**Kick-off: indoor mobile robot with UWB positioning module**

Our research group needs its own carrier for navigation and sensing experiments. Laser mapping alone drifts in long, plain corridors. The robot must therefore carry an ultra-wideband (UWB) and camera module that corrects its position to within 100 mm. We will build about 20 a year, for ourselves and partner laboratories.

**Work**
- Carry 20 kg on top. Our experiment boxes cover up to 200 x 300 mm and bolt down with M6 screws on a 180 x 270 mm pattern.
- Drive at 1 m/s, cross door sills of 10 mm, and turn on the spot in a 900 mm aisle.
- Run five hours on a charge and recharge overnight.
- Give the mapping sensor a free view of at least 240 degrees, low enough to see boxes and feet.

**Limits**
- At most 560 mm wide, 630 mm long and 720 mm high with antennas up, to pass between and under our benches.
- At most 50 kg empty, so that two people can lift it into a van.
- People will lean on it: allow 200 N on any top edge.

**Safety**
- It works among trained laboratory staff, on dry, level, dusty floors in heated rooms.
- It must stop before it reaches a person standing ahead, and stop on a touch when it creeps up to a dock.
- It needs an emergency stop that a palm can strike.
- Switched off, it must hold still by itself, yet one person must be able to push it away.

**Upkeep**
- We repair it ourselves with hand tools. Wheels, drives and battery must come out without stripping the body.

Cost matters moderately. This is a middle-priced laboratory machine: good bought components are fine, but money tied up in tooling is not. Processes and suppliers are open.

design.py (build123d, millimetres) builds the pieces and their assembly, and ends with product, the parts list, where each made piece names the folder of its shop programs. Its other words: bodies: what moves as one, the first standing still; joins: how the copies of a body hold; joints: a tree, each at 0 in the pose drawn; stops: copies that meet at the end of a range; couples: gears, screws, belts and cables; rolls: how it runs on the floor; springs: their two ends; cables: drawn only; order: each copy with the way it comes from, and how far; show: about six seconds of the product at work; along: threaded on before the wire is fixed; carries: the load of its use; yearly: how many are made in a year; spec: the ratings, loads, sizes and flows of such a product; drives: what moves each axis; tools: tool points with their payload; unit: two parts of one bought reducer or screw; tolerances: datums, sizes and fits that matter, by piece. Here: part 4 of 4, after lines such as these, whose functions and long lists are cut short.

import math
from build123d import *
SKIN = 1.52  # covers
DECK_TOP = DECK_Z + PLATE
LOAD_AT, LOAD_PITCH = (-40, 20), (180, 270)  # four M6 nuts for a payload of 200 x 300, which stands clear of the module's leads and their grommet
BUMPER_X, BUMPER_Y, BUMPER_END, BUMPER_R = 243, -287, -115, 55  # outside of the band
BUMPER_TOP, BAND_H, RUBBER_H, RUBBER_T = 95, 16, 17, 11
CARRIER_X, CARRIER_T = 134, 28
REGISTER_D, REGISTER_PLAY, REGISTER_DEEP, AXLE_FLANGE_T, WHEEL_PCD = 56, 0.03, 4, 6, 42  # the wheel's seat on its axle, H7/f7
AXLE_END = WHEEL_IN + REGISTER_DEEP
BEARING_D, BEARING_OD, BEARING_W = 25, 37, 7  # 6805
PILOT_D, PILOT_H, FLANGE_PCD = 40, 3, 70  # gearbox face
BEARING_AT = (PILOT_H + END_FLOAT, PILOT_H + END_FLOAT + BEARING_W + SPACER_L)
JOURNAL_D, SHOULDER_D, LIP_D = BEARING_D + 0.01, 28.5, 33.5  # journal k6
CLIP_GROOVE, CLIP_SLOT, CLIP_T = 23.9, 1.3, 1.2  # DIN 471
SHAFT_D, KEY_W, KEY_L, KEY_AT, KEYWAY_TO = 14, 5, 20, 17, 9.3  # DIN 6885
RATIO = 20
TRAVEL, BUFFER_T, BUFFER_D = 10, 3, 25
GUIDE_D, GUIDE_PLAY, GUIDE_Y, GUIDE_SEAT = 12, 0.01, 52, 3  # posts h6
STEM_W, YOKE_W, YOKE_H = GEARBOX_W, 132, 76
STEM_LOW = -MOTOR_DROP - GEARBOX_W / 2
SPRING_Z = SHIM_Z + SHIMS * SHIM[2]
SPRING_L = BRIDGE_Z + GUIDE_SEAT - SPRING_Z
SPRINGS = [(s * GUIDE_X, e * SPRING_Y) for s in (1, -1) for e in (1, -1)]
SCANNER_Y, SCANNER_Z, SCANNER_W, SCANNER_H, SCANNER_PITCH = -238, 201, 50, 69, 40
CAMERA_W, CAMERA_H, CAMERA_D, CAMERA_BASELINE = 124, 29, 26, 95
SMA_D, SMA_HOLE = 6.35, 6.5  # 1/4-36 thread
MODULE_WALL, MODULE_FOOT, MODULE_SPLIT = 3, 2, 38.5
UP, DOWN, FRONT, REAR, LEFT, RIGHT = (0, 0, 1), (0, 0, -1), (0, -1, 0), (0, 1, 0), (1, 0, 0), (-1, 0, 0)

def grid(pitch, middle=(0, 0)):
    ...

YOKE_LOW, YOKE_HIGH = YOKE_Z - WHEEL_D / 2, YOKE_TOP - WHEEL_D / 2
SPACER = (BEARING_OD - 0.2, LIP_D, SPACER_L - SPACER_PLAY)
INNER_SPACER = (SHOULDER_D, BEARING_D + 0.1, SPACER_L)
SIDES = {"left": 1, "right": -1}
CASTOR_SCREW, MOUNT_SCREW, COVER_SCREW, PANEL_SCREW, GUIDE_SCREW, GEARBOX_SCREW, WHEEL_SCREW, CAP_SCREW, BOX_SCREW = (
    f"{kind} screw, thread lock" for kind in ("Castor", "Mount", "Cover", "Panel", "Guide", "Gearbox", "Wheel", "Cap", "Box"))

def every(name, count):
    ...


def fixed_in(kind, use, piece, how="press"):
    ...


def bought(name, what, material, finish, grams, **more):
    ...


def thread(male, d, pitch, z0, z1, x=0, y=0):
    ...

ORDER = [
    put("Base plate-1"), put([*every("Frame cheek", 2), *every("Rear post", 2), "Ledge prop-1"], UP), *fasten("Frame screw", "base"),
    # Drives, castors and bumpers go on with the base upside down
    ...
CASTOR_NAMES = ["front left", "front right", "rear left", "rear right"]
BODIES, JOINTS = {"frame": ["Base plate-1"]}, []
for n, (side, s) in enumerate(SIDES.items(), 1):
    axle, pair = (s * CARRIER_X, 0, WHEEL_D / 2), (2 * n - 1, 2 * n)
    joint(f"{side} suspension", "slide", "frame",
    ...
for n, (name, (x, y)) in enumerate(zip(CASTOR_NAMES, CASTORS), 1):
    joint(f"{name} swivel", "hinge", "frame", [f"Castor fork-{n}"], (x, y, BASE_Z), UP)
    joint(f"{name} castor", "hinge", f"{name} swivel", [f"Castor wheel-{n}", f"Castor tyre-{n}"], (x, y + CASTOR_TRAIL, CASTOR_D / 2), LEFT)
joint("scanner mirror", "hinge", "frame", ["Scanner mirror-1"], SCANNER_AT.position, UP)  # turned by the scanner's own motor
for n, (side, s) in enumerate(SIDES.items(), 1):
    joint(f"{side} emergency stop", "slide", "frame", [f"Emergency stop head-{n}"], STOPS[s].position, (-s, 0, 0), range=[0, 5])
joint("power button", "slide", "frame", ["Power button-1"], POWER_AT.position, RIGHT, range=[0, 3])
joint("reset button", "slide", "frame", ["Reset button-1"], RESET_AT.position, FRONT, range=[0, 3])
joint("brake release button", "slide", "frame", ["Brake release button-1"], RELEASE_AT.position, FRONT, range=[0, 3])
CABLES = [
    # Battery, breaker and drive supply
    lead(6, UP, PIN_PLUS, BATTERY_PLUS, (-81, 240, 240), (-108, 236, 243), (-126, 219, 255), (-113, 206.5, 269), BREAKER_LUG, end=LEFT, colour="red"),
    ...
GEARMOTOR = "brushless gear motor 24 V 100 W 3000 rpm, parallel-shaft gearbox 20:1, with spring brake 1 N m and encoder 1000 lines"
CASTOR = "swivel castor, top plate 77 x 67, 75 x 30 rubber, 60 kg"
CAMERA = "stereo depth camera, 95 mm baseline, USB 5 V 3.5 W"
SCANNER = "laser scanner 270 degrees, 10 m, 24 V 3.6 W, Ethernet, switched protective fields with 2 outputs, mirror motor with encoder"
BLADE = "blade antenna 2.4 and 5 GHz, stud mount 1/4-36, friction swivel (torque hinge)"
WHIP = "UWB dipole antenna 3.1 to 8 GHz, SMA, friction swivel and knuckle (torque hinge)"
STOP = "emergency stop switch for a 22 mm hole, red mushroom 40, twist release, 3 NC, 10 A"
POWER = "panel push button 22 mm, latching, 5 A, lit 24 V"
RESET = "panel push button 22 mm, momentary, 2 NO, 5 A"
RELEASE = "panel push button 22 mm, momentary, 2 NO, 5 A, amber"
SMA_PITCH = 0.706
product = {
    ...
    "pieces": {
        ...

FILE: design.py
        **bought("Castor plate", CASTOR, "zinc steel", "zinc steel", 153), **bought("Castor fork", CASTOR, "zinc steel", "zinc steel", 194),
        **bought("Castor wheel", CASTOR, "PP", "light grey plastic", 45), **bought("Castor tyre", CASTOR, "rubber", "#2e2e2e rubber", 60),
        **bought("Guide bush", "drawn-cup linear ball bush KH1228, 12 x 19 x 28, sealed, 620 N, static 510 N", "bearing steel", "bright steel", 19),
        "Wheel bearing outer ring": {"bought": "BEARING 6805"}, "Wheel bearing inner ring": {"bought": "BEARING 6805"},
        **bought("Circlip", "shaft circlip DIN 471 25 x 1.2, groove 23.9 x 1.3", "spring steel", "blackened spring steel", 1.8, flexible=True),
        **bought("Spring shim", "shim ring 12 x 18 x 1, steel, DIN 988", "mild steel", "bright steel", 1.1),
        **bought("Key", "parallel key DIN6885 A 5 x 5 x 20, steel C45", "steel C45", "bright steel", 3.7),
        **bought("Gearbox", GEARMOTOR, "steel", "blackened steel", 560), **bought("Gearbox output", GEARMOTOR, "steel", "bright steel", 170),
        **bought("Motor stator", GEARMOTOR, "steel", "black paint", 520), **bought("Motor rotor", GEARMOTOR, "steel", "bright steel", 220),
        **bought("Motor brake", GEARMOTOR, "steel", "blackened steel", 340), **bought("Motor encoder", GEARMOTOR, "PA6", "black plastic", 35),
        **bought("Battery", "LiFePO4 battery 25.6 V 24 Ah, 614 Wh, with protection board, thermistor, handle and 50 A socket", "ABS", "#27405e plastic", 5600),
        **bought("Battery plug", "two-pole battery plug 50 A", "PC", "grey plastic", 35),
        **bought("Motor controller", "two-channel brushless motor driver 24 V, 2 x 15 A, CAN with heartbeat, two enable inputs, stop input, brake and encoder outputs",
                 "aluminium", "black paint", 430),
        **bought("Contactor", "DC contactor 40 A, coil 24 V 2 W with suppressor, mirror contact, covered studs", "PA6", "black plastic", 90),
        **bought("Precharge resistor", "wirewound resistor 22 ohm 25 W in an aluminium case", "aluminium", "brass", 16),
        **bought("Distribution block", "two-pole distribution block 63 A, 4 ways a pole, covered", "PA6", "grey plastic", 110),
        **bought("Safety controller", "safety controller 19 to 30 V 4 W: two-channel stop, 8k2 edge, scanner fields, speed monitor for 2 encoders, monitored reset, "
                 "contactor feedback, 4 safe outputs of 2 A with off-delay", "PA6", "#e0b820 plastic", 260),
        **bought("Navigation computer", "fanless computer 12 V 25 W, CAN, USB, Ethernet", "aluminium", "dark grey paint", 1300),
        **bought("Router", "dual-band router 5 V 6 W", "aluminium", "#30507a paint", 240),
        **bought("Converter 12 V", "DC-DC converter 24 V to 12 V 10 A", "aluminium", "aluminium", 160),
        **bought("Converter 5 V", "DC-DC converter 24 V to 5 V 3 A", "aluminium", "aluminium", 130),
        **bought("Fuse block", "blade fuse block 32 V, 2 ways with minus bus, covered, with fuses of 5 A and 3 A", "PA6", "black plastic", 35),
        **bought("Inertial sensor", "inertial sensor, USB 5 V 0.3 W", "aluminium", "#c0281e paint", 25),
        **bought("Laser scanner", SCANNER, "PC", "#141816 plastic", 120, threads=[thread(False, 3, 0.5, 0, 6, x, y) for x, y in grid((SCANNER_PITCH, SCANNER_PITCH))]),
        **bought("Scanner mirror", SCANNER, "aluminium", "chrome", 10), **bought("Scanner lamp", SCANNER, "PC", "#1fae5a plastic", 0.1),
        **bought("Lead clip", "screw-on cable clip for 5 to 6 mm, nylon with M3 brass insert", "PA6", "black plastic", 2, threads=[thread(False, 3, 0.5, 0, 8)]),
        **bought("Cable gland", "cable gland M10 x 1.5, for 3 to 5 mm", "PA6", "black plastic", 3, threads=[thread(True, 10, 1.5, 0, -8)]),
        **bought("Depth camera", CAMERA, "aluminium", "#d8d8d8 paint", 105, threads=[thread(False, 4, 0.7, -CAMERA_D, 5 - CAMERA_D, s * CAMERA_BASELINE / 2) for s in (1, -1)]),
        **bought("Camera glass", CAMERA, "glass", "#0c100e plastic", 8), **bought("Camera lenses", CAMERA, "glass", "#7d8580 plastic", 2),
        **bought("Blade antenna foot", BLADE, "brass", "brass", 5, threads=[thread(True, SMA_D, SMA_PITCH, 0, -9)]), **bought("Blade antenna", BLADE, "ABS", "#3c3a3c plastic", 14),
        **bought("Antenna nut", "SMA nut 1/4-36", "brass", "brass", 0.5, threads=[thread(False, SMA_D, SMA_PITCH, 0, 2)]),
        **bought("Antenna socket", "SMA bulkhead socket 1/4-36 with pigtail", "brass", "brass", 3, threads=[thread(True, SMA_D, SMA_PITCH, -MODULE_WALL, 8)]),
        **bought("Whip coupling", WHIP, "ABS", "black plastic", 4, threads=[thread(False, SMA_D, SMA_PITCH, 2.5, 8)]),
        **bought("Whip swivel", WHIP, "ABS", "black plastic", 2), **bought("Whip antenna", WHIP, "ABS", "#333335 plastic", 12),

        **bought("Power switch", POWER, "stainless steel 304", "stainless steel", 29, threads=[thread(True, 22, 1, 0, -16)]), **bought("Power button", POWER, "PC", "#1fae5a plastic", 3),
        **bought("Reset switch", RESET, "stainless steel 304", "stainless steel", 29, threads=[thread(True, 22, 1, 0, -16)]), **bought("Reset button", RESET, "PC", "blue plastic", 3),
        **bought("Brake release switch", RELEASE, "stainless steel 304", "stainless steel", 29, threads=[thread(True, 22, 1, 0, -16)]),
        **bought("Brake release button", RELEASE, "PC", "#e8951a plastic", 3),
        **bought("Switch nut", "panel nut M22 x 1", "brass", "nickel", 5, threads=[thread(False, 22, 1, 0, 3)]),
        **bought("Emergency stop body", STOP, "PA6", "black plastic", 14, threads=[thread(True, 22, 1.5, -13, -0.5)]), **bought("Emergency stop head", STOP, "PA6", "#b01812 plastic", 14),
        **bought("Emergency stop nut", STOP, "PA6", "grey plastic", 4, threads=[thread(False, 22, 1.5, 0, 6)]), **bought("Emergency stop contacts", STOP, "PA6", "grey plastic", 38),
        **bought("Main breaker", "toggle circuit breaker 32 A 32 V DC, panel mount", "PA6", "black plastic", 45, threads=[thread(True, 12, 1, -SKIN, 11 - SKIN)]),
        **bought("Charging fuse", "panel fuse holder 5 x 20, M12 x 1, with 10 A fuse", "PA6", "black plastic", 7, threads=[thread(True, 12, 1, 0, -10)]),
        **bought("Panel nut", "panel nut M12 x 1", "brass", "nickel", 2, threads=[thread(False, 12, 1, 0, 2.5)]),
        **bought("Charging socket", "GX20 panel socket, 4 female poles, 10 A", "zinc", "nickel", 19, threads=[thread(True, 20, 1, -SKIN, 13 - SKIN)]),
        **bought("Socket nut", "panel nut M20 x 1", "brass", "nickel", 2.4, threads=[thread(False, 20, 1, 0, 2)]),
        **bought("Module computer", "graphics computer 12 V 10 W with heat sink and fan, 2 Ethernet, USB, SPI", "aluminium", "#25282a paint", 175),
        **bought("Camera lead plug", "USB 3 lead, 0.2 m, moulded type A plug to angled type C", "PVC", "black plastic", 7),
        **bought("Slot nut", "T-slot nut for profile, slot 5, M4, drop-in with ball, steel", "mild steel", "zinc steel", 2.4, threads=[thread(False, 4, 0.7, 0.8, -3.7)]),
        **{k: v for name in ("Motor lead tie", "Module lead tie", "Supply lead tie")
           for k, v in bought(name, "cable tie 3.6 x 140, nylon, 180 N", "PA6", "black plastic", 0.4, flexible=True).items()},
        **bought("Grommet", "snap bushing grommet for a 20 mm hole, bore 17, 3 mm panel", "PA6", "black plastic", 1, flexible=True),
        **{name: {"bought": size, "finish": "stainless steel"} for name, size in {
            COVER_SCREW: "ISO7380 M3x8", "Hatch screw": "ISO10642 M3x8", "Frame screw": "ISO10642 M5x20"}.items()},
        **{name: {"bought": size} for name, size in {
            GUIDE_SCREW: "ISO7380 M6x16", CASTOR_SCREW: "ISO7380 M6x12", WHEEL_SCREW: "ISO7380 M6x12", "Bumper screw": "ISO7380 M5x16",
            GEARBOX_SCREW: "ISO4762 M5x70", CAP_SCREW: "ISO7380 M3x8", MOUNT_SCREW: "ISO7380 M4x10", BOX_SCREW: "ISO7380 M4x8",
            PANEL_SCREW: "ISO7380 M4x6", "Board screw": "ISO7380 M3x6", "Camera screw": "ISO7380 M4x8",
            "Lid screw": "ISO4762 M3x12", "Module screw": "ISO7380 M4x16", "Clinch nut M3": "CLINCH M3", "Clinch nut M4": "CLINCH M4",
            "Clinch nut M6": "CLINCH M6", "Insert M3": "INSERT M3x4", "Insert M4": "INSERT M4x8", "Standoff": "STANDOFF M3x10"}.items()},
    },
    "bodies": BODIES,
    "joins": [
        # TIG stitch welds from inside, before the coat
        ["Ledge left-1", "Lower cover left-1", "weld"], ["Ledge right-1", "Lower cover right-1", "weld"], ["Bumper band-1", "Bumper plate-1", "weld"],
        *[[strap, "Upper cover right-1", "weld"] for strap in every("Seam strap", 2)], ["Seam plate-1", "Lower cover right-1", "weld"],
        ["Bumper band-2", "Bumper plate-2", "weld"],
        ["Bumper rubber-1", "Bumper band-1", "glue"], ["Bumper rubber-2", "Bumper band-2", "glue"], ["Foam pad-1", "Battery stop-2", "glue"],
        *[[label, "Deck-1", "glue"] for label in every("Warning label", 2)],
        ["Battery plug-1", "Battery-1", "press"], ["Camera lead plug-1", "Module computer-1", "press"],  # contact springs hold them, and they pull out by hand
        *[[f"{a}-{n}", f"{b}-{n}", "glue"] for a, b in (("Tyre", "Wheel hub"), ("Antenna cradle", "Blade antenna")) for n in (1, 2)],
        *[[f"Guide bush-{k}", f"Drive carrier-{(k - 1) // 2 % 2 + 1}", "press"] for k in range(1, 9)],
        # The outer rings are a push fit in H7, shut in between lip, spacer and gearbox pilot
        *[[f"Wheel bearing inner ring-{k}", f"Wheel axle-{(k + 1) // 2}", "press"] for k in range(1, 5)],
        *[[f"Buffer-{k}", f"Guide post-{(k - 1) % 4 + 1}", "press"] for k in range(1, 9)],
        ["Module lead tie-1", "Module base-1", "tie"],  # the other ties are captive in the slots of their bar and the holes of their cheek
        *[[standoff, "Shelf-1", "press"] for standoff in every("Standoff", 4)],
        *fixed_in("Clinch nut M3", "seam", "Seam plate-1"), *fixed_in("Clinch nut M3", "front strap", "Seam strap-1"), *fixed_in("Clinch nut M3", "rear strap", "Seam strap-2"),
        *fixed_in("Clinch nut M3", "cup", "Upper cover left-1"), *fixed_in("Clinch nut M3", "right cup", "Upper cover right-1"), *fixed_in("Clinch nut M4", "all", "Shelf-1"), *fixed_in("Clinch nut M6", "all", "Hatch-1"),
        # The inserts are melted in with an iron, not pressed cold
        *fixed_in("Insert M3", "base", "Module base-1"), *fixed_in("Insert M3", "lid", "Module lid-1"), *fixed_in("Insert M3", "tray", "Module tray-1"),
        *fixed_in("Insert M4", "all", "Module base-1"),
        *fixed_in("Grommet", "shelf", "Shelf-1", "snap"), *fixed_in("Grommet", "hatch", "Hatch-1", "snap"), *fixed_in("Grommet", "module", "Module base-1", "snap"),
    ],
    "joints": JOINTS,
    "stops": [{"joint": f"{side} suspension", "at": end, "between": [f"Drive carrier-{n}", f"Buffer-{2 * n + k}"]}
              for n, side in enumerate(SIDES, 1) for end, k in ((-TRAVEL, -1), (TRAVEL, 3))],
    "springs": [{"copy": f"Suspension spring-{k}", "from": ["frame", [x, y, SPRING_Z + SPRING_L]], "to": [f"{'left' if x > 0 else 'right'} suspension", [x, y, SPRING_Z]]}
                for k, (x, y) in enumerate(SPRINGS, 1)],
    "couples": [{"follows": f"{side} rotor", "drive": f"{side} wheel", "ratio": RATIO, "between": [f"Motor rotor-{n}", f"Gearbox output-{n}"], "unit": True}
                for n, side in enumerate(SIDES, 1)],
    # 0.32 N m at the motor, 20:1 at 80%: 5 N m and 150 rpm at the wheel, which is 1.18 m/s
    "drives": [{"joint": f"{side} wheel", "by": [f"Motor stator-{n}", f"Motor rotor-{n}"], "rated": 5, "peak": 10, "speed": 900, "brake": True} for n, side in enumerate(SIDES, 1)],
    "rolls": {"along": list(FRONT), "wheels": [[f"{side} wheel", f"Tyre-{n}"] for n, side in enumerate(SIDES, 1)]
              + [[f"{name} castor", f"Castor tyre-{n}"] for n, name in enumerate(CASTOR_NAMES, 1)]},
    "tools": [{"on": "Hatch-1", "at": [*LOAD_AT, DECK_TOP], "payload_kg": 20}],
    "carries": [{"on": ["Hatch-1"], "newtons": 200}],
    "tolerances": {
        "Drive carrier": {"general": "ISO 2768-mK", "datums": [[0, STEM_LOW + 5, 0], [BEARING_OD / 2, 0, BEARING_AT[1]], [0, YOKE_HIGH, CARRIER_T / 2]],
                          "features": [{"at": [BEARING_OD / 2, 0, BEARING_AT[1]], "size": "H7", "ra": 0.8}, {"at": [PILOT_D / 2, 0, BEARING_AT[0] / 2], "size": "H7", "position": 0.03},
                                       *[{"at": [s * GUIDE_Y, YOKE_HIGH - YOKE_H / 2, CARRIER_T / 2], "size": "H7", "position": 0.05} for s in (1, -1)],
                                       {"at": [(BEARING_OD + LIP_D) / 4, 0, BEARING_AT[1] + BEARING_W], "place": 0.05}]},
        "Wheel axle": {"general": "ISO 2768-mK", "datums": [[SHOULDER_D / 2 - 1, 0, BEARING_AT[1] + BEARING_W], [JOURNAL_D / 2, 0, BEARING_AT[1]]],
                       "features": [{"at": [JOURNAL_D / 2, 0, BEARING_AT[1]], "size": "js6", "ra": 0.8}, {"at": [0, 0, KEY_AT], "d": SHAFT_D, "size": "H7", "position": 0.03},
                                    {"at": [(REGISTER_D - REGISTER_PLAY) / 2, 0, AXLE_END - REGISTER_DEEP / 2], "size": "h7", "position": 0.03},
                                    {"at": [(CLIP_GROOVE + BEARING_D) / 4, 0, BEARING_AT[0] - CLIP_SLOT], "place": 0.05}]},
        "Wheel hub": {"general": "ISO 2768-mK", "datums": [[REGISTER_D / 2 - 2, 0, AXLE_END], [REGISTER_D / 2, 0, AXLE_END - REGISTER_DEEP / 2]],
                      "features": [{"at": [REGISTER_D / 2, 0, AXLE_END - REGISTER_DEEP / 2], "size": "H7"}]},
        # At the worst the circlip has 0.03 to spare, the outer rings float 0.03, and the outer spacer is 0.03 shorter than the inner
        **{name: {"general": "ISO 2768-mK", "datums": [[(outside + bore) / 4, 0, 0]], "features": [{"at": [(outside + bore) / 4, 0, long], "place": band}]}
           for name, (outside, bore, long), band in (("Inner spacer", INNER_SPACER, 0.02), ("Bearing spacer", SPACER, 0.05))},
    },
    "cables": CABLES,
    "order": ORDER,
    "show": [
        {"move": {"power button": 3}, "seconds": 0.3},
        {"move": {"power button": 1, "roll": 450, "scanner mirror": 1440}, "seconds": 1.7},
        {"move": {"left suspension": 8, "right suspension": 8, "left whip swivel": -50, "right whip swivel": -50, "left blade": -30, "right blade": -30}, "seconds": 0.8},
        {"move": {"left suspension": 0, "right suspension": 0, "left whip swivel": 0, "right whip swivel": 0, "left whip fold": 45, "right whip fold": 45,
                  "left blade": 20, "right blade": 20}, "seconds": 0.8},
        {"move": {**{f"{name} swivel": 180 for name in CASTOR_NAMES}, "left whip fold": 0, "right whip fold": 0, "left blade": 0, "right blade": 0}, "seconds": 0.8},
        {"move": {"roll": 0, "scanner mirror": 2880}, "seconds": 1.7},
    ],
    "spec": {"size": [2 * (BUMPER_X + RUBBER_T), None, 650], "grams": 42000, "volts": 25.6, "watts": 100, "run_hours": 5},
}
